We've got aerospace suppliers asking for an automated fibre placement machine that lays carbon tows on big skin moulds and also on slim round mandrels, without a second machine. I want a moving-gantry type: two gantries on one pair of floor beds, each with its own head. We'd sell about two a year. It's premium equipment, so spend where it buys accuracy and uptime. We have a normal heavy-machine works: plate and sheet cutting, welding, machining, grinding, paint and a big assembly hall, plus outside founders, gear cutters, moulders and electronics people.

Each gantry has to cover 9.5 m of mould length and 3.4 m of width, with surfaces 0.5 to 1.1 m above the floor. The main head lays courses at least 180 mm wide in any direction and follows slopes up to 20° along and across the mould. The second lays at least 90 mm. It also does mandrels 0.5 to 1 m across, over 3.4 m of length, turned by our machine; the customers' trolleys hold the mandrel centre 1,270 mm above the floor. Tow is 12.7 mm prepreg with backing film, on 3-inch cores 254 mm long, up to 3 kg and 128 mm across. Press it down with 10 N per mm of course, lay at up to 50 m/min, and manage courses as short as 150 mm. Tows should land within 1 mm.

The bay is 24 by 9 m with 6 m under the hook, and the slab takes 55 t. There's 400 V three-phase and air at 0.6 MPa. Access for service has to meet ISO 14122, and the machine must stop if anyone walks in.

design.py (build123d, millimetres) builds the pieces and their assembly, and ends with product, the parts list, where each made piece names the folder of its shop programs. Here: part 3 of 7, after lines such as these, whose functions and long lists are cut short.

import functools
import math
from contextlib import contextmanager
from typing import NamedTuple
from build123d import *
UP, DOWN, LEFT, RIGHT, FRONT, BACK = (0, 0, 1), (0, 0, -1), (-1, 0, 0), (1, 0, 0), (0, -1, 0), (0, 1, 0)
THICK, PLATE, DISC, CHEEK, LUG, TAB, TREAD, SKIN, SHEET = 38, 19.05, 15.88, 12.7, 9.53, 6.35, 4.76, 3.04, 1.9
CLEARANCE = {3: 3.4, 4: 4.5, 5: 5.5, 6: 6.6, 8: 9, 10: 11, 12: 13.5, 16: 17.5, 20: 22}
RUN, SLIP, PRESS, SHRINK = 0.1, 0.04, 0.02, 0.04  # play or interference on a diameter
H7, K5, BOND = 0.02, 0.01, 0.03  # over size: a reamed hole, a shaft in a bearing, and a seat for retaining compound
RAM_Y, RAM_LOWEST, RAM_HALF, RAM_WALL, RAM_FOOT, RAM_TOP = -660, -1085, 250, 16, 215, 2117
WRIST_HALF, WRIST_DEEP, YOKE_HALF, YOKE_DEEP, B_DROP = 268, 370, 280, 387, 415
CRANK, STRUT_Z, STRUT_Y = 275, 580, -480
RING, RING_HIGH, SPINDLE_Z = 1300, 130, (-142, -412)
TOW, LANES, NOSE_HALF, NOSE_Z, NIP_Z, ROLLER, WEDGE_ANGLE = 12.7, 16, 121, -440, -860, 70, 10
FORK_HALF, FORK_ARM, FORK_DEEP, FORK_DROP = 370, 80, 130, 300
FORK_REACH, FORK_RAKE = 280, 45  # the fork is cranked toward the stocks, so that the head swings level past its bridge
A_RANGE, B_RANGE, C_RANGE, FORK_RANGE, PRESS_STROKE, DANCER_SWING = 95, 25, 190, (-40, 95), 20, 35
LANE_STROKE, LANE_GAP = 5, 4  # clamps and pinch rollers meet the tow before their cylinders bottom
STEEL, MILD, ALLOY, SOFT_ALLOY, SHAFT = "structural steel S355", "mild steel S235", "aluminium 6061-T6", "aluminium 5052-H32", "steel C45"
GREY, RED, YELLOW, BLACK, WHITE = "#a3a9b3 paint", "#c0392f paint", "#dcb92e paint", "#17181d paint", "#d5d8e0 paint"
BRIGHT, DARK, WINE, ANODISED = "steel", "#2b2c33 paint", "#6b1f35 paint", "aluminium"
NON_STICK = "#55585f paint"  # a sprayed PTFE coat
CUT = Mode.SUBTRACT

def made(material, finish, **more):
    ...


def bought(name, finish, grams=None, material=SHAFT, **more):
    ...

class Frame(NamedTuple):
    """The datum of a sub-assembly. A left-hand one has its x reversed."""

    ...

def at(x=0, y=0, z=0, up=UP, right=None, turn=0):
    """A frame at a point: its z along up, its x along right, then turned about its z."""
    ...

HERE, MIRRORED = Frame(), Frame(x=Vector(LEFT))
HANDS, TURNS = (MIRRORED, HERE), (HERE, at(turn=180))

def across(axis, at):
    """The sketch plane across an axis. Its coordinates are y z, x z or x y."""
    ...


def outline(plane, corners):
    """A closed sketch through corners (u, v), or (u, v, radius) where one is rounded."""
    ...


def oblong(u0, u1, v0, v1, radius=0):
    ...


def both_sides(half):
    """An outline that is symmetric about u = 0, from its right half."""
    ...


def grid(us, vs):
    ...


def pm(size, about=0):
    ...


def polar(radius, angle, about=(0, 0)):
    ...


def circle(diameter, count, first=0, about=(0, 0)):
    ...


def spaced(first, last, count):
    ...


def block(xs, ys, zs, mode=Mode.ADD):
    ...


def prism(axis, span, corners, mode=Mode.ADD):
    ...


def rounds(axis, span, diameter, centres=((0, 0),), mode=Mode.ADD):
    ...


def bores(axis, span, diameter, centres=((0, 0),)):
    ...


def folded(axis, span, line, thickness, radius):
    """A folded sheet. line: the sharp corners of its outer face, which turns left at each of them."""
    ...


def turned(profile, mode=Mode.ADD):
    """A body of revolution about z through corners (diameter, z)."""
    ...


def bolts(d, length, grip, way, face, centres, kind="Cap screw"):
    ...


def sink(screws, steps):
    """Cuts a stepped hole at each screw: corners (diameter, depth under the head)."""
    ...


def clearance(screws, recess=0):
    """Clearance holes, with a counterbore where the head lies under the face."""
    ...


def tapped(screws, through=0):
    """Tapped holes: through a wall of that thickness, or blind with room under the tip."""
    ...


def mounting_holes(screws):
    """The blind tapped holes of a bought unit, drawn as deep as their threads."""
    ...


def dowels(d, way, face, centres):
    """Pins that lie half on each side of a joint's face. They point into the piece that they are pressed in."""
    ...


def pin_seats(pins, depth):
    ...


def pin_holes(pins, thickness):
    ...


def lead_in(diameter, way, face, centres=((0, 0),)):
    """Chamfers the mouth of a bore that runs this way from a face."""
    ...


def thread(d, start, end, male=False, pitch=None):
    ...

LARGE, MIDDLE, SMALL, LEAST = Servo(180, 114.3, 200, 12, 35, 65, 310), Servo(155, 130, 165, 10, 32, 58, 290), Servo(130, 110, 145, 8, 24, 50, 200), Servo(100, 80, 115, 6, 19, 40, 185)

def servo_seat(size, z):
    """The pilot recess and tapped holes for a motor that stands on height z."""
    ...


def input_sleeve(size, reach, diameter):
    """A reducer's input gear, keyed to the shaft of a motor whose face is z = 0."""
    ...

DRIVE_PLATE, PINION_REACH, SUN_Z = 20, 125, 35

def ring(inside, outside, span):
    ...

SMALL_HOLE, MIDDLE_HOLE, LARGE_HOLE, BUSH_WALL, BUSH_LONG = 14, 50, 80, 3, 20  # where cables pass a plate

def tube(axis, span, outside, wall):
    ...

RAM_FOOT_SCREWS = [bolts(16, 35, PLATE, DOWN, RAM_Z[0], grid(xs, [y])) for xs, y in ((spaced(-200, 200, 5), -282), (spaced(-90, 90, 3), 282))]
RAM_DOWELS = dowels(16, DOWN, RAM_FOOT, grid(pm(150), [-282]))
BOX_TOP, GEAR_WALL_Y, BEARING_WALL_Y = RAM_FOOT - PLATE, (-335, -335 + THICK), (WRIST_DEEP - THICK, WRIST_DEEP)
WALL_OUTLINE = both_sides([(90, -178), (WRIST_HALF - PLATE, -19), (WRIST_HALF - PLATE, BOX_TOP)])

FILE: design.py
WALL_CLAMPS = grid(pm(150), pm(60))
SIDE_EDGE = 80  # the C motor swings in under the box's sides when A and B are both at their ends
A_AT, A_FACE, A_BACK = at(0, GEAR_WALL_Y[0], 0, BACK, UP), -52, 130
A_RATIO, B_RATIO, C_RATIO = 249, 171, 150
A_PILOT, B_SPIGOT, C_PILOT, PIVOT_BEARING = 284, 60, 72, (140, 26)
A_REDUCER = "cycloidal reducer, size 500, 249:1, with main bearing and seals"
B_REDUCER = "cycloidal reducer, size 160, 171:1, with main bearing and seals"
C_REDUCER = "hollow cycloidal reducer, size 100, 150:1, with main bearing and seals"
A_CASE_SCREWS = bolts(10, 50, 30, UP, -30, circle(305, 12, 15))
TRUNNION_AT, TRUNNION = at(0, -YOKE_DEEP - THICK, 0, FRONT), (80, 80, 12)  # journal, its length, flange
TRUNNION_SCREWS = bolts(16, 70, TRUNNION[2] + THICK, DOWN, TRUNNION[2], circle(180, 8, 22.5))
REAR_TRUNNION_SCREWS = TRUNNION_SCREWS._replace(length=45, grip=TRUNNION[2])
PIVOT_COVER = (255, 34, 4)  # diameter, height, roof
COVER_BOLT = bolts(8, 35, PIVOT_COVER[1] - TRUNNION[2], DOWN, PIVOT_COVER[1], [(0, 0)], "Button screw")
B_AT, B_FACE, B_BACK, B_PILOT = at(YOKE_HALF, 0, -B_DROP, RIGHT), -48, 60, 202
B_CASE_SCREWS = bolts(8, 35, 20, DOWN, 20, circle(220, 8, 22.5))
SHIM = 2
CRADLE_HALF, CRADLE_DEEP, FLOOR_Z = YOKE_HALF + B_FACE - SHIM, 170, -B_DROP - 85
B_OUTPUT_SCREWS = bolts(12, 40, PLATE + SHIM, UP, -PLATE - SHIM, circle(120, 6))
C_FACE, C_OFFSET, C_BORE = -85, 82, 64
C_MOTOR_AT = at(0, C_OFFSET, PLATE)
C_CASE_SCREWS = bolts(8, 70, 55, UP, -55, circle(232, 8, 22.5))
HUB, HUB_HIGH, HUB_DUCT = 200, 134, (40, -70)  # the duct's diameter and height
HUB_SCREWS = bolts(10, 70, 50, UP, -50, circle(160, 6))
HUB_BOLTS, HUB_DOWELS = bolts(10, 35, DISC, UP, -DISC, circle(160, 6, 30)), dowels(10, UP, 0, circle(110, 2))  # from a hub's foot
PIN_FACE_Y, EYE = STRUT_Y + 12, (20, 24)  # pin diameter, eye width
STRUT, STRUT_BODY = "air cylinder 80 x 250 with eyes, 0.6 MPa", (50, 440)


@made(STEEL, GREY)
def make_wrist_top():
    with BuildPart() as part:
        block(pm(WRIST_HALF), pm(WRIST_DEEP), (BOX_TOP, RAM_FOOT))
        bores("Z", (BOX_TOP, RAM_FOOT), 240)
        pin_seats(RAM_DOWELS, PLATE)
        for screws in RAM_FOOT_SCREWS:
            tapped(screws, PLATE)
    return part.part


@made(STEEL, GREY)
def make_wrist_side():
    with BuildPart() as part:
        block((WRIST_HALF - PLATE, WRIST_HALF), pm(WRIST_DEEP), (SIDE_EDGE, BOX_TOP))
    return part.part


@made(STEEL, GREY)
def make_gear_wall():
    with BuildPart() as part:
        prism("Y", GEAR_WALL_Y, WALL_OUTLINE)
        bores("Y", GEAR_WALL_Y, A_PILOT)
        lead_in(A_PILOT, BACK, GEAR_WALL_Y[0])
        tapped(A_CASE_SCREWS.within(A_AT), THICK)
    return part.part


@made(STEEL, GREY)
def make_bearing_wall():
    with BuildPart() as part:
        prism("Y", BEARING_WALL_Y, WALL_OUTLINE)
        bores("Y", (WRIST_DEEP - PIVOT_BEARING[1], WRIST_DEEP), PIVOT_BEARING[0] - PRESS)
        bores("Y", BEARING_WALL_Y, 125)
        lead_in(PIVOT_BEARING[0] - PRESS, FRONT, WRIST_DEEP)
        bores("Y", BEARING_WALL_Y, 9, WALL_CLAMPS)  # for clamping while it is bored
    return part.part


@bought("ball bearing 6216-2RS", BRIGHT, material="bearing steel 100Cr6")
def make_pivot_bearing_outer():
    return ring(108 + RUN, PIVOT_BEARING[0], (0, PIVOT_BEARING[1]))


@bought("ball bearing 6216-2RS", BRIGHT, material="bearing steel 100Cr6")
def make_pivot_bearing_inner():
    return ring(TRUNNION[0], 108, (0, PIVOT_BEARING[1]))


@bought(A_REDUCER, WINE, 31000, "ductile iron")
def make_a_reducer():
    with BuildPart() as part:
        turned([(0, -30), (325, -30), (325, 0), (A_PILOT - SLIP, 0), (A_PILOT - SLIP, 95), (250, A_BACK - 20), (250, A_BACK), (0, A_BACK)])
        turned([(0, -30), (230 + RUN, -30), (230 + RUN, 0), (250 + RUN, 0), (250 + RUN, 60), (55 + RUN, 60), (55 + RUN, A_BACK), (0, A_BACK)], CUT)
        clearance(A_CASE_SCREWS)
        servo_seat(LARGE, A_BACK)
    return part.part


@bought(A_REDUCER, BRIGHT, 28000)
def make_a_reducer_output():
    with BuildPart() as part:
        turned([(0, A_FACE), (230, A_FACE), (230, 0.05), (250, 0.05), (250, 59.95), (0, 59.95)])
        bores("Z", (A_FACE, A_FACE + 45), TRUNNION[0] + SLIP)
        bores("Z", (SUN_Z, 60), 55 + RUN)
        mounting_holes(TRUNNION_SCREWS.within(at(z=A_FACE - THICK, up=DOWN)))
    return part.part


@bought(A_REDUCER, BRIGHT, 500)
def make_a_reducer_input():
    return input_sleeve(LARGE, A_BACK - SUN_Z, 55)


def yoke_cheek():
    flank = math.degrees(math.acos(165 / math.hypot(YOKE_HALF, 290)) - math.atan2(290, YOKE_HALF))
    a = polar(165, flank)
    with BuildSketch(across("Y", -YOKE_DEEP)) as sketch:
        with BuildLine():
            Polyline((-a[0], a[1]), (-YOKE_HALF, -290), (-YOKE_HALF, -342), (YOKE_HALF, -342), (YOKE_HALF, -290), a)
            ThreePointArc(a, (0, 165), (-a[0], a[1]))
        make_face()
        Circle(TRUNNION[0] / 2 + SLIP / 2, mode=CUT)
    return sketch.sketch


@made(STEEL, GREY)
def make_front_yoke_cheek():
    with BuildPart() as part:
        extrude(yoke_cheek(), THICK, dir=FRONT)
        lead_in(TRUNNION[0] + SLIP, BACK, -YOKE_DEEP - THICK)
        clearance(TRUNNION_SCREWS.within(TRUNNION_AT))
    return part.part


@made(STEEL, GREY)
def make_rear_yoke_cheek():
    with BuildPart() as part:
        extrude(yoke_cheek(), THICK, dir=FRONT)
        lead_in(TRUNNION[0] + SLIP, BACK, -YOKE_DEEP - THICK)
        tapped(REAR_TRUNNION_SCREWS.within(TRUNNION_AT), THICK)
    return part.part


@made(STEEL, GREY)
def make_yoke_side():
    span = (YOKE_HALF - THICK, YOKE_HALF)
    with BuildPart() as part:
        prism("X", span, both_sides([(75, -B_DROP - 132, 60), (YOKE_DEEP, -342), (YOKE_DEEP, -290)]))
        bores("X", span, B_PILOT, [(0, -B_DROP)])
        lead_in(B_PILOT, LEFT, span[1], [(0, -B_DROP)])
        tapped(B_CASE_SCREWS.within(B_AT), THICK)
    return part.part


@made(SHAFT, "blackened steel")
def make_trunnion():
    journal, long, flange = TRUNNION
    with BuildPart() as part:
        turned([(0, -long), (journal - 2, -long), (journal + K5, 1 - long), (journal + K5, 0), (220, 0), (220, flange), (0, flange)])
        clearance(REAR_TRUNNION_SCREWS)
        tapped(COVER_BOLT)
    return part.part


@made(ALLOY, RED)
def make_pivot_cover():
    across_rim, high, roof = PIVOT_COVER
    with BuildPart() as part:
        turned([(CLEARANCE[8], high - roof), (across_rim - 10, high - roof), (across_rim - 10, 0), (across_rim, 0), (across_rim, high - 2), (across_rim - 4, high), (CLEARANCE[8], high)])
    return part.part


@made(ALLOY, ANODISED)
def make_cover_spacer():
    return ring(CLEARANCE[8], 30, (TRUNNION[2], PIVOT_COVER[1] - PIVOT_COVER[2]))


def pin_boss(root):
    with BuildPart() as part:
        rounds("Y", (PIN_FACE_Y, root), 50)
        tapped(bolts(16, 18, 0, BACK, PIN_FACE_Y, [(0, 0)]))
    return part.part


@made(STEEL, GREY)
def make_crank_boss():
    return pin_boss(-YOKE_DEEP - THICK)


@made(STEEL, GREY)
def make_strut_boss():
    return pin_boss(-RAM_HALF)


@made(STEEL, GREY)
def make_strut_gusset():
    with BuildPart() as part:
        prism("X", pm(CHEEK / 2), [(-RAM_HALF, -25), (PIN_FACE_Y + 50, -25), (PIN_FACE_Y + 50, -40), (-RAM_HALF, -170)])
    return part.part


@bought("shoulder screw ISO 7379 20 x 25, M16", "blackened steel")
def make_strut_pin():
    pin, wide = EYE
    with BuildPart() as part:
        turned([(0, -18), (16, -18), (16, 0), (pin - SLIP, 0), (pin - SLIP, wide + 0.3), (30, wide + 0.3), (30, wide + 14), (0, wide + 14)])
        prism("Z", (wide + 6, wide + 14), circle(11.55, 6), CUT)
        thread(16, (0, 0, 0), (0, 0, -18), male=True)
    return part.part


@bought(STRUT, "#c9cdd6 paint", 4300, ALLOY)
def make_strut():
    top, bottom = STRUT_BODY
    with BuildPart() as part:
        prism("Z", (-bottom, -top), oblong(*pm(44), *pm(44), 16))
        for span in ((-top - 35, -top), (-bottom, 35 - bottom)):
            prism("Z", span, oblong(*pm(46), *pm(46), 6))
        block(pm(25), pm(EYE[1] / 2 - 0.1), (-top, 0))
        rounds("Y", pm(EYE[1] / 2 - 0.1), 50)
        bores("Y", pm(EYE[1]), EYE[0] + SLIP)
        bores("Z", (35 - bottom, -top - 35), 80 + RUN)
        bores("Z", (-bottom, -top - 35), 25 + RUN)
    return part.part


@bought(STRUT, "chrome", 2400)
def make_strut_rod():
    piston = STRUT_Z + CRANK - STRUT_BODY[1] + 42
    with BuildPart() as part:
        rounds("Z", (40, piston), 25)
        block(pm(12), pm(EYE[1] / 2 - 0.1), (0, 42))
        rounds("Z", (piston, piston + 30), 80)
        rounds("Y", pm(EYE[1] / 2 - 0.1), 66)
        bores("Y", pm(EYE[1]), EYE[0] + SLIP)
    return part.part


def tilt_case(wall, back, screws):
    """The case of a size 160 reducer, whose pilot passes through a wall. Its flange seats on z = 0."""
    turned([(0, -wall), (B_PILOT - SLIP, -wall), (B_PILOT - SLIP, 0), (238, 0), (238, 20), (198, 20), (198, back - 6), (186, back), (0, back)])
    turned([(0, -wall), (160 + RUN, -wall), (160 + RUN, -10), (176 + RUN, -10), (176 + RUN, 30), (0, 30)], CUT)
    clearance(screws)


def tilt_output(face):
    with BuildPart() as part:
        turned([(0, face - 8), (B_SPIGOT - SLIP, face - 8), (B_SPIGOT - SLIP, face), (160, face), (160, -9.95), (176, -9.95), (176, 29.95), (0, 29.95)])
        bores("Z", (0, 30), 40 + RUN)
        mounting_holes(B_OUTPUT_SCREWS.within(at(z=face)))
    return part.part


@bought(B_REDUCER, WINE, 12000, "ductile iron")
def make_b_reducer():
    with BuildPart() as part:
        tilt_case(THICK, B_BACK, B_CASE_SCREWS)
        bores("Z", (30, B_BACK), 40 + RUN)
        servo_seat(SMALL, B_BACK)
    return part.part


@bought(B_REDUCER, BRIGHT, 11000)
def make_b_reducer_output():
    return tilt_output(B_FACE)


@bought(B_REDUCER, BRIGHT, 400)
def make_b_reducer_input():
    return input_sleeve(SMALL, B_BACK, 40)


@made(MILD, "blackened steel")
def make_output_shim():
    """Ground to the gap as measured, so that two reducers on one axis don't thrust against each other."""
    with BuildPart() as part:
        add(ring(B_SPIGOT + 1, 160, (-SHIM, 0)))
        clearance(B_OUTPUT_SCREWS)
    return part.part


@made(STEEL, GREY)
def make_cradle_wall():
    span, floor = (CRADLE_HALF - PLATE, CRADLE_HALF), FLOOR_Z + PLATE
    with BuildPart() as part:
        prism("X", span, both_sides([(CRADLE_DEEP, floor), (CRADLE_DEEP, -B_DROP), (80, 100 - B_DROP, 40)]))
        bores("X", span, B_SPIGOT, [(0, -B_DROP)])
        lead_in(B_SPIGOT, LEFT, span[1], [(0, -B_DROP)])
        clearance(B_OUTPUT_SCREWS.within(B_AT * at(z=B_FACE)))
    return part.part


def swivel_seat():
    """The seat of a C reducer under a plate whose underside is z = 0, and of its motor on top."""
    bores("Z", (0, PLATE), C_PILOT)
    bores("Z", (0, PLATE), LEAST.pilot, [(0, C_OFFSET)])
    tapped(C_CASE_SCREWS, PLATE)
    tapped(LEAST.screws().within(C_MOTOR_AT), PLATE)


@made(STEEL, GREY)
def make_cradle_floor():
    with BuildPart() as part:
        block(pm(CRADLE_HALF), pm(CRADLE_DEEP), (0, PLATE))
        swivel_seat()
    return part.part


@made(STEEL, GREY)
def make_cradle_web():
    with BuildPart() as part:
        block(pm(CRADLE_HALF - PLATE), (CRADLE_DEEP - LUG, CRADLE_DEEP), (FLOOR_Z + PLATE, -B_DROP))
    return part.part


@bought(C_REDUCER, DARK, 9500, "ductile iron")
def make_c_reducer():
    with BuildPart() as part:
        turned([(C_BORE, 5), (C_PILOT - SLIP, 5), (C_PILOT - SLIP, 0), (250, 0), (250, -72), (200 + RUN, -72), (200 + RUN, -55), (210 + RUN, -55), (210 + RUN, -30), (C_BORE, -30)])
        bores("Z", (-30, 0), 30 + RUN, [(0, C_OFFSET)])
        bores("Z", (-30, -12), 2 * C_OFFSET - 29)
        clearance(C_CASE_SCREWS, 17)
    return part.part


@bought(C_REDUCER, BRIGHT, 9800)
def make_c_reducer_output():
    with BuildPart() as part:
        turned([(C_BORE, -13), (2 * C_OFFSET - 30 - RUN, -13), (2 * C_OFFSET - 30 - RUN, -30.05), (210, -30.05), (210, -54.95), (200, -54.95), (200, C_FACE), (100, C_FACE), (100, C_FACE + 6), (C_BORE, C_FACE + 6)])
        mounting_holes(HUB_SCREWS.within(at(z=C_FACE)))
    return part.part


@bought(C_REDUCER, BRIGHT, 150)
def make_c_reducer_input():
    return input_sleeve(LEAST, PLATE + 30, 30)


def hub(high, screws, duct):
    """Hangs on a C reducer's face, z = 0. The lines leave by its side."""
    spigot, foot = 100 - SLIP, at(z=-high)
    with BuildPart() as part:
        turned([(C_BORE, 5), (spigot - 2, 5), (spigot, 4), (spigot, 0), (HUB - 2, 0), (HUB, -1), (HUB, 1 - high), (HUB - 2, -high), (C_BORE, -high)])
        clearance(screws, high - screws.grip)
        tapped(HUB_BOLTS.within(foot))
        pin_seats(HUB_DOWELS.within(foot), 16)
        bores("Y", pm(HUB), duct[0], [(0, duct[1])])
    return part.part


@made(ALLOY, DARK)
def make_hub():
    return hub(HUB_HIGH, HUB_SCREWS, HUB_DUCT)


# ---------------------------------------------------------------- wrist of the rear gantry
# Datum: the C reducer's face for the fork, the swivel plate's underside for the rest. The stocks lie toward -y.

BRIDGE_Z, GUARD = (-HUB_HIGH - THICK, -HUB_HIGH), (406, 8)
FORK_AXIS, FORK_OUT = -HUB_HIGH - FORK_DROP, FORK_HALF + FORK_ARM
TILT_AT, RAKED = at(0, -FORK_REACH, FORK_AXIS), at(up=(0, *polar(1, 90 - FORK_RAKE)))
FORK_AT, FORK_FACE, ELBOW = at(FORK_OUT, up=RIGHT), SHIM - FORK_ARM - 10, (165, 95, 150)  # the case's length; the motor's place and height
ELBOW_AT = at(0, ELBOW[2], ELBOW[1], BACK, LEFT)
BRIDGE_BOLTS = HUB_BOLTS._replace(length=55, grip=THICK).within(at(z=BRIDGE_Z[0] + DISC))
FORK_CASE_SCREWS = B_CASE_SCREWS._replace(heads=[head for head in B_CASE_SCREWS.heads if head[1] < 100])
FORK_REDUCER = "right-angle cycloidal reducer, size 160, 171:1, with main bearing and seals"
SHORT_HUB, SHORT_HUB_DUCT, SHORT_HUB_SCREWS = 55, (18, -14), bolts(10, 45, 25, UP, -25, circle(160, 6))


@made(ALLOY, DARK)
def make_short_hub():
    return hub(SHORT_HUB, SHORT_HUB_SCREWS, SHORT_HUB_DUCT)


@made(STEEL, GREY)
def make_swivel_plate():
    with BuildPart() as part:
        prism("Z", (0, PLATE), oblong(*pm(RAM_HALF + 8), *pm(310), 10))
        swivel_seat()
        pin_seats(RAM_DOWELS.within(at(z=-BOX_TOP)), PLATE)
        for screws in RAM_FOOT_SCREWS:
            tapped(screws.within(at(z=-BOX_TOP)), PLATE)
    return part.part


@made(STEEL, GREY)
def make_swivel_guard():
    return tube("Z", (-185, 0), *GUARD)


@made(STEEL, WHITE)
def make_fork_bridge():
    with BuildPart() as part:
        block(pm(FORK_HALF), pm(FORK_DEEP), BRIDGE_Z)
        bores("Z", BRIDGE_Z, C_BORE)
        clearance(BRIDGE_BOLTS)
        pin_holes(HUB_DOWELS.within(at(z=-HUB_HIGH)), THICK)
    return part.part


@made(STEEL, WHITE)
def make_fork_web():
    with BuildPart() as part:
        prism("Y", (FORK_DEEP - PLATE, FORK_DEEP), both_sides([(FORK_HALF - 110, BRIDGE_Z[0] - 60), (FORK_HALF, BRIDGE_Z[0] - 76), (FORK_HALF, BRIDGE_Z[0])]))
    return part.part


@made(STEEL, WHITE)
def make_fork_arm():
    """Its z runs up the bar from the tilt axis. Both faces are tapped, so that it serves on either side."""
    top, slope, upright = FORK_DROP / RAKED.z.Z, RAKED.z.Y / RAKED.z.Z, at(up=(0, *polar(1, 90 + FORK_RAKE)))
    with BuildPart() as part:
        prism("X", (FORK_HALF, FORK_OUT), [(FORK_DEEP, -135), *[(y, top + slope * y) for y in pm(-FORK_DEEP)], (-FORK_DEEP, -135)])
        bores("X", (FORK_HALF, FORK_OUT), B_PILOT)
        for face in (FORK_AT, at(FORK_HALF, up=LEFT, right=FRONT)):
            lead_in(B_PILOT, tuple(-face.z), face.origin.X)
            tapped(FORK_CASE_SCREWS.within(upright * face))
    return part.part


@bought(FORK_REDUCER, RED, 21000, "ductile iron")
def make_fork_reducer():
    with BuildPart() as part:
        tilt_case(FORK_ARM, ELBOW[0], FORK_CASE_SCREWS)
        block(pm(65), (0, ELBOW[2]), pm(65, ELBOW[1]))
        bores("Z", (30, ELBOW[1]), 50 + RUN)
        bores("Y", (-25, ELBOW[2]), 40 + RUN, [(0, ELBOW[1])])
        bores("Y", (ELBOW[2] - 4, ELBOW[2]), SMALL.pilot, [(0, ELBOW[1])])
        mounting_holes(SMALL.screws().within(ELBOW_AT))
    return part.part


@bought(FORK_REDUCER, BRIGHT, 15000)
def make_fork_reducer_output():
    with BuildPart() as part:
        add(tilt_output(FORK_FACE))
        rounds("Z", (-1, ELBOW[1] - 20.05), 50)
    return part.part


@bought(FORK_REDUCER, BRIGHT, 1200)
def make_fork_reducer_input():
    return input_sleeve(SMALL, ELBOW[2] + 25, 40)


# ---------------------------------------------------------------- creels
# Datum: the top of the ring, on the head's centre line. A station's datum lies on its spindle, x pointing outward.

DISC_Z = (-RING_HIGH, DISC - RING_HIGH)
DISC_TOP, HUB_AT = at(z=DISC_Z[1]), at(z=DISC_Z[1] + HUB_HIGH)
RING_AT = at(z=FLOOR_Z + C_FACE - HUB_AT.origin.Z)
RIM, RIM_GAP = 2.28, 0.1  # sheet; degrees at each end of a quarter
DISC_ACROSS = RING - 2 * RIM
RIM_SCREWS = [bolts(5, 12, RIM, LEFT, RING / 2, [(0, sum(DISC_Z) / 2)], "Button screw").within(at(turn=a)) for a in (11.25, 45, 78.75)]
QUARTERS = [at(turn=90 * k) for k in range(4)]
LID_POSTS = circle(RING - 140, 8, 22.5) + circle(600, 4, 45)
FINGER_HOLES = grid(pm(150), [400])
POST_SCREWS, LID_SCREWS = bolts(6, 25, DISC, UP, DISC_Z[0], LID_POSTS), bolts(6, 16, SKIN, DOWN, 0, [post for post in LID_POSTS if post[1] > 0], "Button screw")
BRAKE_SCREWS = bolts(5, 25, DISC, UP, DISC_Z[0], circle(70, 3, 60))
SMALL_UNIT_SCREWS = bolts(4, 25, DISC, UP, DISC_Z[0], grid([0], pm(15)))
CORE, SPOOL, SPINDLE_SHAFT, SMALL_SHAFT = 76.2, 100, 15, 10  # 3 inch spool core
SPINDLE_FLANGE, SPOOL_LONG = SPINDLE_Z[0] - 12, 254  # the flange's underside, on which the core stops
WAIST, WAIST_Z, PAD_SEAT, PAD_Z = 36, (-360, -180), 56, (-394, -378)
SPINDLE_END = PAD_Z[0] + 4
SPINDLE_HOLE = (14.5, 47)  # drill, and bored depth
KNOB_STUD = bolts(8, 25, SPINDLE_END - PAD_Z[0] + TREAD, UP, PAD_Z[0] - TREAD, [(0, 0)])
SPINDLE_SET = bolts(6, 20, 0, LEFT, SPINDLE_SHAFT / 2 - 1 + 20, [(0, SPINDLE_Z[0] - 28)], "Set screw")
TAKE_UP_SET = bolts(5, 12, 0, LEFT, SMALL_SHAFT / 2 - 1 + 12, [(0, SPINDLE_Z[0] - 12)], "Set screw")
DANCER, DANCER_Z, IDLER, TAKE_UP_CORE = 60, (SPINDLE_Z[0] - CHEEK, SPINDLE_Z[0]), (20, 257), 36
DANCER_SET = bolts(5, 10, 0, LEFT, SMALL_SHAFT / 2 - 1 + 10, [(0, sum(DANCER_Z) / 2)], "Set screw")
PRESS_X, PRESS_SIZE, PRESS_LOW, PRESS_TOP, PEDESTAL = 214, (74, 32), NOSE_Z + 45, NOSE_Z + 120, (25, 30)
PEDESTAL_SCREWS = bolts(8, 30, DISC, DOWN, DISC_Z[1], grid(pm(15), pm(20)))
PEDESTAL_FOOT_SCREWS = bolts(8, 25, DRIVE_PLATE - 9, UP, PRESS_TOP + 9, grid(pm(15), pm(20)))
PRESS_SCREWS = bolts(8, 35, DRIVE_PLATE, DOWN, PRESS_TOP + DRIVE_PLATE, grid(pm(36), pm(22)))
WEDGE_Y, LANES_X = -ROLLER / 2, [TOW * (2 * k - LANES / 2 + 1.5) for k in range(LANES // 2)]
TOW_THICK = 0.3
TOW_Z, DROP_Y, TURN_WHEEL, DETOUR = -270, 70, (26, 15, 22), (170, 35)  # the wheel's rim, width and root; an idler's distance and bearing
ROUND_WHEEL = TURN_WHEEL[2] / 2 + TOW_THICK
BOARD, STANDOFF = (120, 80, 1.6), 10
BOARD_HOLES = grid(spaced(*pm(BOARD[0] / 2 - 4), 3), pm(BOARD[1] / 2 - 4))
CHANNELS_X, BRAKE_SOCKET_Y, DANCER_SOCKET_Y, BOARD_INLET = (-45, -33, -21, -9, 9, 21, 33, 45), 33, 10, (-24, -32)
BOARD_SCREWS = bolts(3, 6, BOARD[2], DOWN, BOARD[2], BOARD_HOLES)
ROLL_AT, ROLL_DEEP = at(z=DISC_Z[1] + SHORT_HUB - C_FACE, turn=90), 195  # the rear head turns under its hood
HOOD_HALF, HOOD_DEEP, HOOD_TOP, HOOD_BEND, TILT_Z = FORK_HALF - 10 - PLATE, 350, ROLL_AT.origin.Z + PLATE + RIM, 5, -40
HOOD_LINE = [(HOOD_DEEP + RIM, DISC_Z[0]), (HOOD_DEEP + RIM, -20), (ROLL_DEEP + 5, HOOD_TOP), (ROLL_DEEP - 40, HOOD_TOP)]
HOOD_SCREWS = bolts(5, 12, RIM, DOWN, HOOD_TOP, grid(spaced(-300, 300, 4), [ROLL_DEEP - 20]), "Button screw")
FLANK_SCREWS = bolts(8, 35, PLATE, LEFT, HOOD_HALF + PLATE, grid((*pm(50), *pm(110), *pm(170)), [ROLL_AT.origin.Z + PLATE / 2]))
FLANK_AT = at(HOOD_HALF + PLATE + SHIM, 0, TILT_Z, RIGHT)
SIDE_VALVES, BACK_VALVES = [at(x, -118, NOSE_Z - DISC, DOWN) for x in pm(232)], [at(0, 152, NOSE_Z - DISC, DOWN, FRONT)]


def tangent(first, second):
    """The run from one roller to the next. Each is (centre, radius), the radius negative where the roller lies to the tow's right."""
    (a, ra), (b, rb) = first, second
    way = (b - a).normalized().rotate(Axis.Z, math.degrees(math.asin((ra - rb) / (b - a).length)))
    right = way.cross(Vector(UP))
    return a + right * ra, b + right * rb


class Creel(NamedTuple):
    """Where spools, take-ups, dancers and boards stand on a head's disc."""

    bearings: tuple  # of the stations in one quadrant; the others mirror them
    spools: int
    take_ups: tuple  # radius, and offset toward the nose's middle plane
    dancers: tuple  # the same, and the arm's angle
    pay_off: int  # the way that the first quadrant's spools turn
    detours: tuple  # the stations whose tow needs an idler to pass its neighbour's wheel
    boards: list
    nose: Frame
    valves: list
    spool: str

    def hands(self):
        return [hand for hand in (1, -1, 1, -1) for _ in self.bearings]

    def frames(self, radius, aside=0, turn=0):
        angles = sorted(angle % 360 for bearing in self.bearings for angle in (*pm(bearing), *pm(bearing, 180)))
        return [self.nose * at(turn=angle) * at(radius, hand * aside, turn=hand * turn) for angle, hand in zip(angles, self.hands())]

    def lanes(self):
        """Those of each bank that it feeds."""
        spare = LANES // 4 - len(self.bearings)
        return LANES_X[spare : LANES // 2 - spare]

    def stations(self):
        return self.frames(self.spools), self.frames(*self.take_ups), self.frames(*self.dancers)

    def drops(self):
        """Where each station's tow goes down to its lane, from the nose's datum."""
        return [(side * x, WEDGE_Y + side * DROP_Y) for side in (1, -1) for x in self.lanes()[::-1]]

    def rollers(self):
        """For each tow, in plan: its spool, its dancer, its idler if it has one, and its drop."""
        ways, (spools, _, dancers), round_idler = [], self.stations(), IDLER[0] / 2 + TOW_THICK
        for k, (hand, spool, dancer, (x, y)) in enumerate(zip(self.hands(), spools, dancers, self.drops())):
            idler = polar(DETOUR[0], math.copysign(90 - math.copysign(DETOUR[1], x), y), (x, y))
            detour = [(self.nose.point((*idler, 0)), hand * round_idler)] if k in self.detours else []
            ways.append([(spool.origin, hand * self.pay_off * (SPOOL - 4) / 2), (dancer.point((-DANCER, 0, 0)), hand * round_idler), *detour, (self.nose.point((x, y, 0)), 0)])
        return ways

    def idlers(self):
        return [(way[2][0].X, way[2][0].Y) for way in self.rollers() if len(way) > 3]

    def turn_wheels(self):
        """From the nose's datum: each wheel stands over its lane, with its x toward the tow that comes."""
        wheels = []
        for way, drop in zip(self.rollers(), self.drops()):
            start, end = tangent(*way[-2:])
            bearing = math.degrees(math.atan2((start - end).dot(self.nose.y), (start - end).dot(self.nose.x)))
            wheels.append(at(*polar(ROUND_WHEEL, bearing, drop), TOW_Z - ROUND_WHEEL, turn=bearing))
        return wheels


BOARD_Z = DISC_Z[1] + STANDOFF
# Each station has room for a 3 kg spool, 128 across, and for its film; spool and film roll come off past the nose.
# The ring's dancers swing along their tows, which so keep to the gaps between full spools
RING_CREEL = Creel(spaced(11.25, 78.75, 4), 490, (605, 0), (570, 35, -85), 1, (1, 6, 9, 14), [turn * at(0, 230, BOARD_Z) for turn in TURNS], HERE, SIDE_VALVES, "Spool")

FORK_CREEL = Creel((24, 63), 280, (287, 102), (140, 40, 180), -1, (), [at(0, 150, BOARD_Z)], at(turn=90), BACK_VALVES, "Pale spool")
PRESSES = [at(x) for x in pm(PRESS_X)]


def creel_holes(creel):
    spools, take_ups, dancers = creel.stations()
    spot = lambda frames: [(f.origin.X, f.origin.Y) for f in frames]
    bores("Z", DISC_Z, C_BORE)
    clearance(HUB_BOLTS.within(DISC_TOP))
    pin_holes(HUB_DOWELS.within(DISC_TOP), DISC)
    bores("Z", DISC_Z, 30, spot(spools))
    bores("Z", DISC_Z, 16, spot(take_ups + dancers))
    clearance(BRAKE_SCREWS.within(*spools))
    clearance(SMALL_UNIT_SCREWS.within(*take_ups, *dancers))
    clearance(PEDESTAL_SCREWS.within(*[creel.nose * frame for frame in PRESSES]))
    tapped(bolts(3, 6, 0, DOWN, -STANDOFF, BOARD_HOLES).within(*creel.boards))


@made(ALLOY, ANODISED)
def make_creel_disc():
    with BuildPart() as part:
        rounds("Z", DISC_Z, DISC_ACROSS)
        creel_holes(RING_CREEL)
        tapped(bolts(8, 11, 0, UP, DISC_Z[0], RING_CREEL.idlers()), DISC)
        clearance(POST_SCREWS)
        for quarter, screws in grid(QUARTERS, RIM_SCREWS):
            tapped(screws.within(quarter))
    return part.part


@made(SOFT_ALLOY, WHITE)
def make_creel_rim():
    with BuildPart() as part:
        revolve(outline(Plane.XZ, oblong(DISC_ACROSS / 2, RING / 2, -RING_HIGH, 0)).rotate(Axis.Z, RIM_GAP), Axis.Z, 90 - 2 * RIM_GAP)
        for screws in RIM_SCREWS:
            sink(screws, [(CLEARANCE[5], -1), (CLEARANCE[5], RIM + 1)])
    return part.part


@made(SOFT_ALLOY, WHITE)
def make_creel_lid():
    """One half: it lifts out by its finger holes and slides off with the head in place."""
    with BuildPart() as part:
        rounds("Z", (-SKIN, 0), DISC_ACROSS - 1)
        block(pm(RING), (-RING, 0.5), (-SKIN, 0), CUT)
        bores("Z", (-SKIN, 0), HUB + 4)
        bores("Z", (-SKIN, 0), 32, FINGER_HOLES)
        clearance(LID_SCREWS)
    return part.part


@made(ALLOY, ANODISED)
def make_lid_post():
    with BuildPart() as part:
        rounds("Z", (DISC_Z[1], -SKIN), 20)
        tapped(POST_SCREWS._replace(length=29, heads=[(0, 0, DISC_Z[0])]))
        tapped(LID_SCREWS._replace(heads=[(0, 0, 0)]))
    return part.part


@made(ALLOY, ANODISED)
def make_creel_table():
    with BuildPart() as part:
        rounds("Z", DISC_Z, 2 * round(HOOD_HALF - 3))
        creel_holes(FORK_CREEL)
    return part.part


@made(STEEL, WHITE)
def make_roll_plate():
    """It spans the flanks, along its y, and carries the reducer that steers the rear head."""
    head = at(z=-ROLL_AT.origin.Z, turn=-90)
    with BuildPart() as part:
        block(pm(ROLL_DEEP), pm(HOOD_HALF), (0, PLATE))
        swivel_seat()
        for turn in TURNS:
            tapped(HOOD_SCREWS.within(head * turn), PLATE)
            tapped(FLANK_SCREWS.within(head * turn))
    return part.part


@made(ALLOY, WHITE)
def make_creel_flank():
    span = (HOOD_HALF, HOOD_HALF + PLATE)
    with BuildPart() as part:
        prism("X", span, both_sides([(HOOD_DEEP + RIM, DISC_Z[0] - 6), *HOOD_LINE[1:3]]))
        bores("X", span, B_SPIGOT, [(0, TILT_Z)])
        lead_in(B_SPIGOT, LEFT, span[1], [(0, TILT_Z)])
        clearance(B_OUTPUT_SCREWS.within(FLANK_AT))
        clearance(FLANK_SCREWS)
    return part.part


@made(SOFT_ALLOY, WHITE)
def make_creel_hood():
    with BuildPart() as part:
        folded("X", pm(HOOD_HALF - 0.5), HOOD_LINE, RIM, HOOD_BEND)
        clearance(HOOD_SCREWS)
    return part.part


def unit_case(across_body, high, shaft, screws):
    """A round unit that stands on the disc, with its shaft through it."""
    with BuildPart() as part:
        turned([(0, DISC_Z[1]), (across_body, DISC_Z[1]), (across_body, DISC_Z[1] + high - 3), (across_body - 6, DISC_Z[1] + high), (0, DISC_Z[1] + high)])
        bores("Z", (DISC_Z[1], DISC_Z[1] + high - 8), shaft + RUN)
        bores("Z", (DISC_Z[1] + 20, DISC_Z[1] + high - 12), 0.55 * across_body + RUN)
        mounting_holes(screws)
    return part.part


def unit_shaft(across_body, high, shaft, end):
    """Its flat stops short of the end, so that what hangs on it can't slide off its set screw."""
    with BuildPart() as part:
        rounds("Z", (end, DISC_Z[1] + high - 9), shaft)
        rounds("Z", (DISC_Z[1] + 20.05, DISC_Z[1] + high - 12.05), 0.55 * across_body)
        block((shaft / 2 - 1, shaft), pm(shaft), (end + 3, SPINDLE_Z[0]), CUT)
    return part.part


# A take-up's clutch slips at 5.6 N of film, 0.27 N m on the spool. The brake stops a spool from 1 m/s in 20 of tow, and a dancer stores 40 to 100
BRAKE, TAKE_UP = "magnetic powder brake 24 V 0.3 A, 2 N m", "vane air motor 30 W with gearbox and magnetic slip clutch, 0.1 N m"
DANCER_UNIT = "rotary dancer sensor 0 to 10 V with return spring and stops"


@bought(BRAKE, DARK, 900)
def make_spool_brake():
    return unit_case(92, 62, SPINDLE_SHAFT, BRAKE_SCREWS)


@bought(BRAKE, BRIGHT, 350)
def make_brake_shaft():
    return unit_shaft(92, 62, SPINDLE_SHAFT, SPINDLE_Z[0] - 45)


@bought(TAKE_UP, ANODISED, 260, ALLOY)
def make_take_up_motor():
    return unit_case(42, 90, SMALL_SHAFT, SMALL_UNIT_SCREWS)


@bought(TAKE_UP, BRIGHT, 120)
def make_take_up_shaft():
    return unit_shaft(42, 90, SMALL_SHAFT, SPINDLE_Z[0] - 30)


@bought(DANCER_UNIT, "#2456a4 paint", 130, ALLOY)
def make_dancer_sensor():
    return unit_case(42, 50, SMALL_SHAFT, SMALL_UNIT_SCREWS)


@bought(DANCER_UNIT, BRIGHT, 60)
def make_dancer_shaft():
    return unit_shaft(42, 50, SMALL_SHAFT, DANCER_Z[0])


def set_screw_hole(screws, outside):
    """A radial tapped hole, from the diameter outside to the bore."""
    radius, _, z = screws.heads[0]
    sink(screws, [(screws.d, radius - outside / 2 - 1), (screws.d, radius)])
    thread(screws.d, (outside / 2, 0, z), (0, 0, z))


@made(ALLOY, ANODISED)
def make_spindle():
    """Two lands carry the core; the waist between them keeps its inertia low."""
    top, land, (drill, deep) = SPINDLE_Z[0], CORE - 0.4, SPINDLE_HOLE
    nose = [(0, SPINDLE_END), (PAD_SEAT - 2, SPINDLE_END), (PAD_SEAT, SPINDLE_END + 1), (PAD_SEAT, PAD_Z[1]), (land - 2, PAD_Z[1]), (land, PAD_Z[1] + 2)]
    body = [(land, WAIST_Z[0]), (WAIST, WAIST_Z[0]), (WAIST, WAIST_Z[1]), (land, WAIST_Z[1]), (land, SPINDLE_FLANGE), (SPOOL, SPINDLE_FLANGE), (SPOOL, top)]
    hole = [(SPINDLE_SHAFT + H7, top), (SPINDLE_SHAFT + H7, top - deep), (drill, top - deep), (drill, top - deep - 1), (0, top - deep - 1 - 0.3 * drill)]
    with BuildPart() as part:
        turned([*nose, *body, *hole])
        set_screw_hole(SPINDLE_SET, CORE)
        tapped(KNOB_STUD)
    return part.part


@bought("spool of 12.7 mm prepreg tow on a 3 inch core, with backing film", "#b8962e plastic", 1300, "PET", prop=True)
def make_spool():
    return ring(CORE, SPOOL - 4, (SPINDLE_FLANGE - SPOOL_LONG, SPINDLE_FLANGE))


@bought("spool of 12.7 mm prepreg tow on a 3 inch core, with backing paper", "#c9cddb plastic", 1300, "PET", prop=True)
def make_pale_spool():
    return ring(CORE, SPOOL - 4, (SPINDLE_FLANGE - SPOOL_LONG, SPINDLE_FLANGE))


@bought("rubber ring 75 x 56 x 18 for a 3 inch core chuck", "black rubber", material="rubber")
def make_spool_pad():
    """The knob squeezes it, and it swells into a core of 245 to 280 in length. It is drawn so."""
    return ring(PAD_SEAT, CORE + 0.4, PAD_Z)


@made(SOFT_ALLOY, ANODISED)
def make_spool_plate():
    """The core passes over it and over the knob."""
    return ring(CLEARANCE[8], round(CORE - 2), (PAD_Z[0] - TREAD, PAD_Z[0]))


@bought("star knob DIN 6336, 50, with stud M8 x 25", "black plastic", 40, "PA6-GF30")
def make_spool_knob():
    with BuildPart() as part:
        turned([(0, KNOB_STUD.length), (KNOB_STUD.d, KNOB_STUD.length), (KNOB_STUD.d, 0), (22, 0), (22, -15), (50, -20), (50, -29), (42, -32), (0, -32)])
        bores("Z", (-32, -15), 14, circle(56, 7))
        thread(KNOB_STUD.d, (0, 0, 0), (0, 0, KNOB_STUD.length), male=True)
    return part.part


@made(ALLOY, ANODISED)
def make_take_up_roller():
    top, end = SPINDLE_Z
    with BuildPart() as part:
        turned([(0, end), (TAKE_UP_CORE - 4, end), (TAKE_UP_CORE, end + 2), (TAKE_UP_CORE, top - 24), (56, top - 24), (56, top), (SMALL_SHAFT + H7, top), (SMALL_SHAFT + H7, top - 33), (0, top - 36)])
        set_screw_hole(TAKE_UP_SET, 56)
    return part.part


@made(ALLOY, ANODISED)
def make_dancer_arm():
    with BuildPart() as part:
        prism("Z", DANCER_Z, oblong(-DANCER - 11, 15, *pm(11), 8))
        bores("Z", DANCER_Z, SMALL_SHAFT + H7)
        tapped(bolts(8, 12, 0, UP, DANCER_Z[0], [(-DANCER, 0)]), CHEEK)
        set_screw_hole(DANCER_SET, 30)
    return part.part


@bought("flanged non-stick idler roller 20 x 252 on an M8 stud, with its bearings", "#3a3c44 paint", 160, ALLOY)
def make_idler_roller():
    """Shell and stud are drawn as one"""
    (across_shell, long), flange = IDLER, IDLER[0] + 8
    with BuildPart() as part:
        turned([(0, 11), (8, 11), (8, 0), (14, 0), (14, -1), (flange, -1), (flange, -3), (across_shell, -3), (across_shell, 2 - long), (flange, 2 - long), (flange, -long), (0, -long)])
        thread(8, (0, 0, 0), (0, 0, 11), male=True)
    return part.part


@made("FR4", "green")
def make_brake_board():
    with BuildPart() as part:
        block(pm(BOARD[0] / 2), pm(BOARD[1] / 2), (0, BOARD[2]))
        bores("Z", (0, BOARD[2]), 3.2, BOARD_HOLES)
    return part.part


@bought("hexagon spacer M3 x 10, male and female", "brass", material="brass C360")
def make_board_spacer():
    with BuildPart() as part:
        prism("Z", (-STANDOFF, 0), circle(6.35, 6))
        rounds("Z", (-STANDOFF - 6, -STANDOFF), 3)
        bores("Z", (-7, 0), 3)
        thread(3, (0, 0, 0), (0, 0, -7))
        thread(3, (0, 0, -STANDOFF), (0, 0, -STANDOFF - 6), male=True)
    return part.part


# ---------------------------------------------------------------- nose: feed, clamp, cut and compaction
# Datum: the creel's. A bank's datum is the tip of the wedge

PRESS_CYLINDER = "guided air cylinder 50 x 20, 0.6 MPa"
NOSE_PLATE_Z, NOSE_DUCT_Z, COOLER_Z, EAR_HALF = (NOSE_Z - DISC, NOSE_Z), -468, -650, 80
TOOL_SCREWS = bolts(8, 30, DISC, UP, NOSE_PLATE_Z[0], grid(pm(30), pm(20)))
CHEEK_X, AXLE_Z, AXLE_SLOT = (NOSE_HALF, NOSE_HALF + CHEEK), NIP_Z + ROLLER / 2, (12.1, 5, 45)  # the slot's width, depth and length
CHEEK_SCREWS = bolts(6, 30, DISC, DOWN, NOSE_Z, grid(pm(sum(CHEEK_X) / 2), (-165, 95)))
TILTED = (0, math.sin(math.radians(WEDGE_ANGLE)), math.cos(math.radians(WEDGE_ANGLE)))
BANKS = [at(0, WEDGE_Y, AXLE_Z) * turn * at(up=TILTED) for turn in TURNS]
BANK_Z, LANE_PLATE, MODULE_HIGH, GROOVE, OUTLET = (48, 350), 7.94, 34, (13, 1), 2.5
GEAR_TEETH, FEED_ROLLER, FEED_Y = 50, 40, -20.5
FEED_Z = (GEAR_TEETH / 2 - FEED_Y * TILTED[2]) / TILTED[1]
KNIFE_Z, CLAMP_Z, ROD, ROD_END, BEARING_6001 = 62, 322, 6, 14, 28
LANE_TOOLS, TOOL_POCKET = grid(LANES_X, (KNIFE_Z, FEED_Z, CLAMP_Z)), (21, 16.6, 20, 3.5)  # width, length, depth, corner
MODULE_POCKET = (98, (85, 235), 5, 12)  # half width, ends, floor, corner
SLOT_HALF, FEED_WINDOW, KNIFE_SLOT = 108, (pm(18, FEED_Z), 4), ((KNIFE_Z - 3, KNIFE_Z + 6), 2.5)
KNIFE, KNIFE_Y, KNIFE_BACK = (16, 8, 2), (0.6, 7.5, ROD_END), 5  # width, foot, blade; tip, shoulder, end; from the rod to its flat
KNIFE_BEVEL, KNIFE_RAKE, KNIFE_SCREW = 60, 7, bolts(3, 12, KNIFE_Y[2] - KNIFE_Y[1], UP, KNIFE_Y[1], [(0, 0)])
COMB_Z, COMB_Y, COMB_THICK, COMB_NOTCH = (KNIFE_Z + KNIFE_BACK, KNIFE_Z + KNIFE_BACK + 4.76), (-4, 12), 4.7, (13.6, -1.2)  # its groove; a notch's width and floor
PLUNGERS = bolts(4, 10, 0, UP, BANK_Z[0], grid(LANES_X, [KNIFE_Y[1] + 0.5]))
MOUTH = (2, 10, 3)  # a lane's flare at each side, its length, and the chamfer over it
GEAR_Z, GEAR_HUB, GEAR_ROOM, BACKLASH = (2, 10, 20), 24, 25, 0.08
FEEDS = [(WEDGE_Y + side * GEAR_TEETH / 2, BANKS[0].point((0, FEED_Y, FEED_Z)).Z) for side in (1, -1)]
MODULE_SCREWS = bolts(6, 25, CHEEK, LEFT, CHEEK_X[1], grid([MODULE_HIGH / 2], (110, 300)))
LANE_PLATE_SCREWS = bolts(4, 16, LANE_PLATE, BACK, -LANE_PLATE, grid(pm(114), (150, 335)))
GUIDE_WHEEL, WHEEL_BORE = (32, 2 * TOW - 0.1, 26), 12.2
GUIDES = grid(pm(DROP_Y - GUIDE_WHEEL[2] / 2 - TOW_THICK, WEDGE_Y), [-425])
TURN_FORK, TURN_SLOT, TURN_PIN = (22, -7, 57), (TURN_WHEEL[1] + 0.6, 41), (4, 20)  # diameter and ends from the wheel's axis; width and floor
MAST_TOP, MAST_HALF = TOW_Z - ROUND_WHEEL + TURN_FORK[2], 16
MAST_SCREWS = bolts(5, 16, TAB, DOWN, MAST_TOP + TAB, grid(pm(sum(CHEEK_X) / 2), pm(8, WEDGE_Y)))
TURN_SCREW = bolts(5, 16, TAB, DOWN, TURN_FORK[2] + TAB, [(0, 0)])
SHOE_AT, SHOE_Z = at(0, 0, AXLE_Z, (0, *polar(1, 35))), (-ROLLER / 2 - 9.5, -ROLLER / 2 - 1.5)
SHOE_SCREWS = bolts(4, 20, CHEEK, LEFT, CHEEK_X[1], grid((-27, -14), [sum(SHOE_Z) / 2]))
COOLER_AT = at(NOSE_HALF, WEDGE_Y, COOLER_Z, LEFT)
HEATER_AT, HEATER_GAP, JACKET_END = (-108, AXLE_Z + 8), 6, 8
JACKET_LINE = [(44, -29), (44, 4), (30, 18), (-34, 18), (-42, 10), (-42, -16)]
REFLECTOR_LINE = [(38, -24), (38, 0), (26, 12), (-30, 12), (-36, 6), (-36, -13)]
SHAFT_SCREWS = bolts(6, 25, CHEEK, LEFT, CHEEK_X[1], GUIDES)
AXLE_SCREW = bolts(6, 20, CHEEK - AXLE_SLOT[1], LEFT, CHEEK_X[1], [(0, AXLE_Z)])
HEATER_SCREWS = bolts(5, 25, CHEEK + HEATER_GAP, LEFT, CHEEK_X[1], grid(pm(12, HEATER_AT[0]), [HEATER_AT[1]]))
FEED_MOTOR_AT, JOURNAL, FLAT_FROM, JOURNAL_END = at(-CHEEK_X[1], *FEEDS[0], LEFT), 12, CHEEK_X[1] + 10, CHEEK_X[1] + 22
FEED_MOTOR_SCREWS = bolts(5, 16, 6, DOWN, 6, circle(76, 4, 45))
GEAR_SET = bolts(4, 6, 0, LEFT, JOURNAL / 2 - 1 + 6, [(0, 15)], "Set screw")
GEAR_COVER_AT = at(CHEEK_X[1], WEDGE_Y, FEEDS[0][1], RIGHT)
GEAR_COVER_SCREWS = bolts(5, 40, 30, DOWN, 30, grid([0], pm(61)))
VALVE_SCREWS = bolts(5, 25, DISC, UP, -DISC, grid(pm(35), pm(50)))


@bought(PRESS_CYLINDER, ANODISED, 3400, ALLOY)
def make_press_cylinder():
    with BuildPart() as part:
        prism("Z", (PRESS_LOW, PRESS_TOP), oblong(*pm(PRESS_SIZE[0]), *pm(PRESS_SIZE[1]), 5))
        bores("Z", (PRESS_LOW, PRESS_TOP), 20 + RUN, grid(pm(55), [0]))
        bores("Z", (PRESS_LOW, PRESS_LOW + 25), 20 + RUN)
        bores("Z", (PRESS_LOW + 25, PRESS_LOW + 45 + PRESS_STROKE), 50 + RUN)
        mounting_holes(PRESS_SCREWS)
    return part.part


@bought(PRESS_CYLINDER, "chrome", 2000)
def make_press_slide():
    piston = PRESS_LOW + 25 + PRESS_STROKE / 2
    with BuildPart() as part:
        prism("Z", (NOSE_Z, NOSE_Z + 24), oblong(*pm(PRESS_SIZE[0] - 2), *pm(PRESS_SIZE[1] - 2), 5))
        rounds("Z", (NOSE_Z + 24, PRESS_TOP - PRESS_STROKE / 2 - 1), 20, grid(pm(55), [0]))
        rounds("Z", (NOSE_Z + 24, piston), 20)
        rounds("Z", (piston, piston + 20), 50)
        mounting_holes(TOOL_SCREWS)
    return part.part


@made(ALLOY, ANODISED)
def make_press_pedestal():
    with BuildPart() as part:
        block(pm(PEDESTAL[0]), pm(PEDESTAL[1]), (PRESS_TOP + DRIVE_PLATE, DISC_Z[0]))
        tapped(PEDESTAL_SCREWS)
        tapped(PEDESTAL_FOOT_SCREWS)
    return part.part


@made(ALLOY, ANODISED)
def make_pedestal_foot():
    with BuildPart() as part:
        block(pm(45), pm(PEDESTAL[1]), (PRESS_TOP, PRESS_TOP + DRIVE_PLATE))
        clearance(PEDESTAL_FOOT_SCREWS, 9)
        clearance(PRESS_SCREWS)
    return part.part


def nose_plate(creel, corners):
    with BuildPart() as part:
        prism("Z", NOSE_PLATE_Z, corners)
        prism("Z", NOSE_PLATE_Z, oblong(*pm(CHEEK_X[1] + 8), *pm(EAR_HALF + 6, WEDGE_Y), 4), CUT)
        clearance(TOOL_SCREWS.within(*PRESSES))
        clearance(CHEEK_SCREWS)
        clearance(VALVE_SCREWS.within(*creel.valves))
    return part.part


@made(ALLOY, ANODISED)
def make_nose_plate():
    return nose_plate(RING_CREEL, oblong(*pm(292), -195, 120, 20))


@made(ALLOY, ANODISED)
def make_narrow_nose_plate():
    """A cross, between whose arms the spools come off."""
    return nose_plate(FORK_CREEL, both_sides([(175, -182, 30), (175, -40, 40), (292, -40, 10), (292, 40, 10), (175, 40, 40), (175, 120, 20), (72, 120, 20), (72, 206, 10)]))


def nose_cheek(hand):
    """hand: 1 on the right, -1 on the left."""
    span, shoulder, frame = [hand * x for x in CHEEK_X], NOSE_PLATE_Z[0], HANDS[hand > 0]
    ear, mast, ledge = pm(EAR_HALF, WEDGE_Y), pm(MAST_HALF, WEDGE_Y), GUIDES[0][1] + 18
    prism("X", span, [(mast[1], ledge, 20), (mast[1], MAST_TOP), (mast[0], MAST_TOP), (mast[0], ledge, 20), (ear[0], ledge, 10), (ear[0], shoulder, 5), (-180, shoulder), (-180, -540, 30), (-135, -720, 60), (-135, AXLE_Z - 12, 10), (20, AXLE_Z - 22, 15), (50, -760, 60), (110, -540, 30), (110, shoulder), (ear[1], shoulder, 5), (ear[1], ledge, 10)])
    bores("X", (span[0], span[0] + hand * 8), BEARING_6001 - PRESS, FEEDS)
    bores("X", span, 22, FEEDS)
    lead_in(BEARING_6001 - PRESS, (hand, 0, 0), span[0], FEEDS)
    bores("X", span, MIDDLE_HOLE, [(WEDGE_Y, NOSE_DUCT_Z)])
    wide, deep, long = AXLE_SLOT
    bores("X", (span[0], span[0] + hand * deep), wide, [(0, AXLE_Z)])
    block((span[0], span[0] + hand * deep), (0, long), pm(wide / 2, AXLE_Z), CUT)
    for screws in (SHAFT_SCREWS, AXLE_SCREW, HEATER_SCREWS, SHOE_SCREWS.within(SHOE_AT)):
        clearance(screws.within(frame))
    clearance(MODULE_SCREWS.within(frame * BANKS[0]))
    clearance(MODULE_SCREWS.within(frame * BANKS[1] * MIRRORED))
    for screws in (CHEEK_SCREWS, MAST_SCREWS):
        tapped(screws._replace(heads=[h for h in screws.heads if h[0] * hand > 0]))


@made(ALLOY, ANODISED)
def make_left_cheek():
    with BuildPart() as part:
        nose_cheek(-1)
        tapped(FEED_MOTOR_SCREWS.within(FEED_MOTOR_AT), CHEEK)
    return part.part


@made(ALLOY, ANODISED)
def make_right_cheek():
    with BuildPart() as part:
        nose_cheek(1)
        tapped(GEAR_COVER_SCREWS.within(GEAR_COVER_AT), CHEEK)
        tapped(bolts(12, 12, 0, DOWN, 0, [(0, 0)]).within(COOLER_AT), CHEEK)
    return part.part


@made(ALLOY, NON_STICK)
def make_lane_plate():
    """One face of the wedge. Past the knives its grooves are deeper, to catch the cut ends."""
    with BuildPart() as part:
        block(pm(NOSE_HALF - 0.5), (-LANE_PLATE, 0), BANK_Z)
        for x in LANES_X:
            block(pm(GROOVE[0] / 2, x), (-GROOVE[1], 0), BANK_Z, CUT)
            block(pm(GROOVE[0] / 2, x), (-OUTLET, 0), (BANK_Z[0], KNIFE_Z), CUT)
            prism("Y", (-GROOVE[1], 0), [(x + u, z) for u, z in both_sides([(GROOVE[0] / 2, BANK_Z[1] - MOUTH[1]), (GROOVE[0] / 2 + MOUTH[0], BANK_Z[1])])], CUT)
        block(pm(NOSE_HALF), (COMB_Y[0], 0), COMB_Z, CUT)
        for ends, radius in (FEED_WINDOW, KNIFE_SLOT):
            prism("Y", (-LANE_PLATE, 0), oblong(*pm(SLOT_HALF), *ends, radius), CUT)
        clearance(LANE_PLATE_SCREWS)
    return part.part


@made(ALLOY, ANODISED)
def make_lane_module():
    (half, ends, floor, corner), (wide, long, deep, radius) = MODULE_POCKET, TOOL_POCKET
    with BuildPart() as part:
        block(pm(NOSE_HALF), (0, MODULE_HIGH), BANK_Z)
        prism("Y", (floor, MODULE_HIGH), oblong(*pm(half), *ends, corner), CUT)
        for x, z in LANE_TOOLS:
            prism("Y", (0, deep), oblong(*pm(wide / 2, x), *pm(long / 2, z), radius), CUT)
        block(pm(NOSE_HALF), (0, COMB_Y[1]), COMB_Z, CUT)
        prism("X", pm(NOSE_HALF), [(0, BANK_Z[1] - MOUTH[2]), (MOUTH[2], BANK_Z[1]), (0, BANK_Z[1])], CUT)
        tapped(PLUNGERS, KNIFE_Z - long / 2 - BANK_Z[0])
        tapped(bolts(16, 14, 0, FRONT, MODULE_HIGH, LANE_TOOLS), MODULE_HIGH - deep)
        tapped(LANE_PLATE_SCREWS)
        for hand in HANDS:
            tapped(MODULE_SCREWS.within(hand))
    return part.part


@made("tool steel O1", BRIGHT)
def make_shear_comb():
    """It keys the lane plate to the module. Each knife rides on two teeth and shears its tow on the floor between them."""
    wide, floor = COMB_NOTCH
    span = pm(COMB_THICK / 2, sum(COMB_Z) / 2)
    with BuildPart() as part:
        block(pm(NOSE_HALF - RUN), (COMB_Y[0], COMB_Y[1] - RUN), span)
        for x in LANES_X:
            prism("Z", span, oblong(*pm(wide / 2, x), floor, COMB_Y[1] + 1, 0.5), CUT)
    return part.part


LANE_CYLINDER = "screw-in air cylinder 10 x 5, M16, spring return, non-rotating rod tapped M3"


@bought(LANE_CYLINDER, "nickel", 38, "brass C360")
def make_lane_cylinder():
    """Its z is the bank's y."""
    with BuildPart() as part:
        turned([(0, 21), (16, 21), (16, 54), (9, 54), (9, 63), (0, 63)])
        prism("Z", (MODULE_HIGH, MODULE_HIGH + 7), circle(19.6, 6, 30))
        bores("Z", (21, 30), ROD + RUN)
        bores("Z", (30, 36 + LANE_STROKE), 10 + RUN)
        thread(16, (0, 0, MODULE_HIGH), (0, 0, 21), male=True)
    return part.part


@bought(LANE_CYLINDER, BRIGHT, 6, "stainless steel 304")
def make_lane_rod():
    with BuildPart() as part:
        rounds("Z", (ROD_END, 30 + LANE_STROKE), ROD)
        rounds("Z", (30 + LANE_STROKE, 36 + LANE_STROKE), 10)
        mounting_holes(KNIFE_SCREW)
    return part.part


@made(ALLOY, ANODISED)
def make_clamp_shoe():
    face = LANE_GAP - GROOVE[1]
    with BuildPart() as part:
        turned([(0, face), (11, face), (12, face + 0.5), (12, 19.5), (ROD + BOND, 19.5), (ROD + BOND, ROD_END - 1), (0, ROD_END - 2.8)])
    return part.part


@made("tool steel O1", BRIGHT)
def make_knife():
    """Its y is the bank's, and its flat lies on z = 0. The raked edge cuts a little of the tow at a time.
    The play round its screw lets it be set against the comb, where a ball plunger on its foot holds it."""
    (wide, foot, blade), (tip, shoulder, end) = KNIFE, KNIFE_Y
    heel, bevel = tip + wide * math.tan(math.radians(KNIFE_RAKE)), foot / math.tan(math.radians(KNIFE_BEVEL))
    ahead = Vector(*polar(1, KNIFE_RAKE + 90))
    with BuildPart() as part:
        prism("Z", (0, blade), [(-wide / 2, tip), (wide / 2, heel), (wide / 2, end), (-wide / 2, end)])
        block(pm(wide / 2), (shoulder, end), (0, foot))
        edge = Vector(0, (tip + heel) / 2)
        ground = [edge, edge + ahead * bevel + Vector(0, 0, foot), edge + Vector(0, 0, foot)]
        extrude(Face(Wire.make_polygon(ground)), wide, dir=(*polar(1, KNIFE_RAKE), 0), both=True, mode=CUT)
        bores("Y", (shoulder, end), CLEARANCE[3], [(0, KNIFE_BACK)])
    return part.part
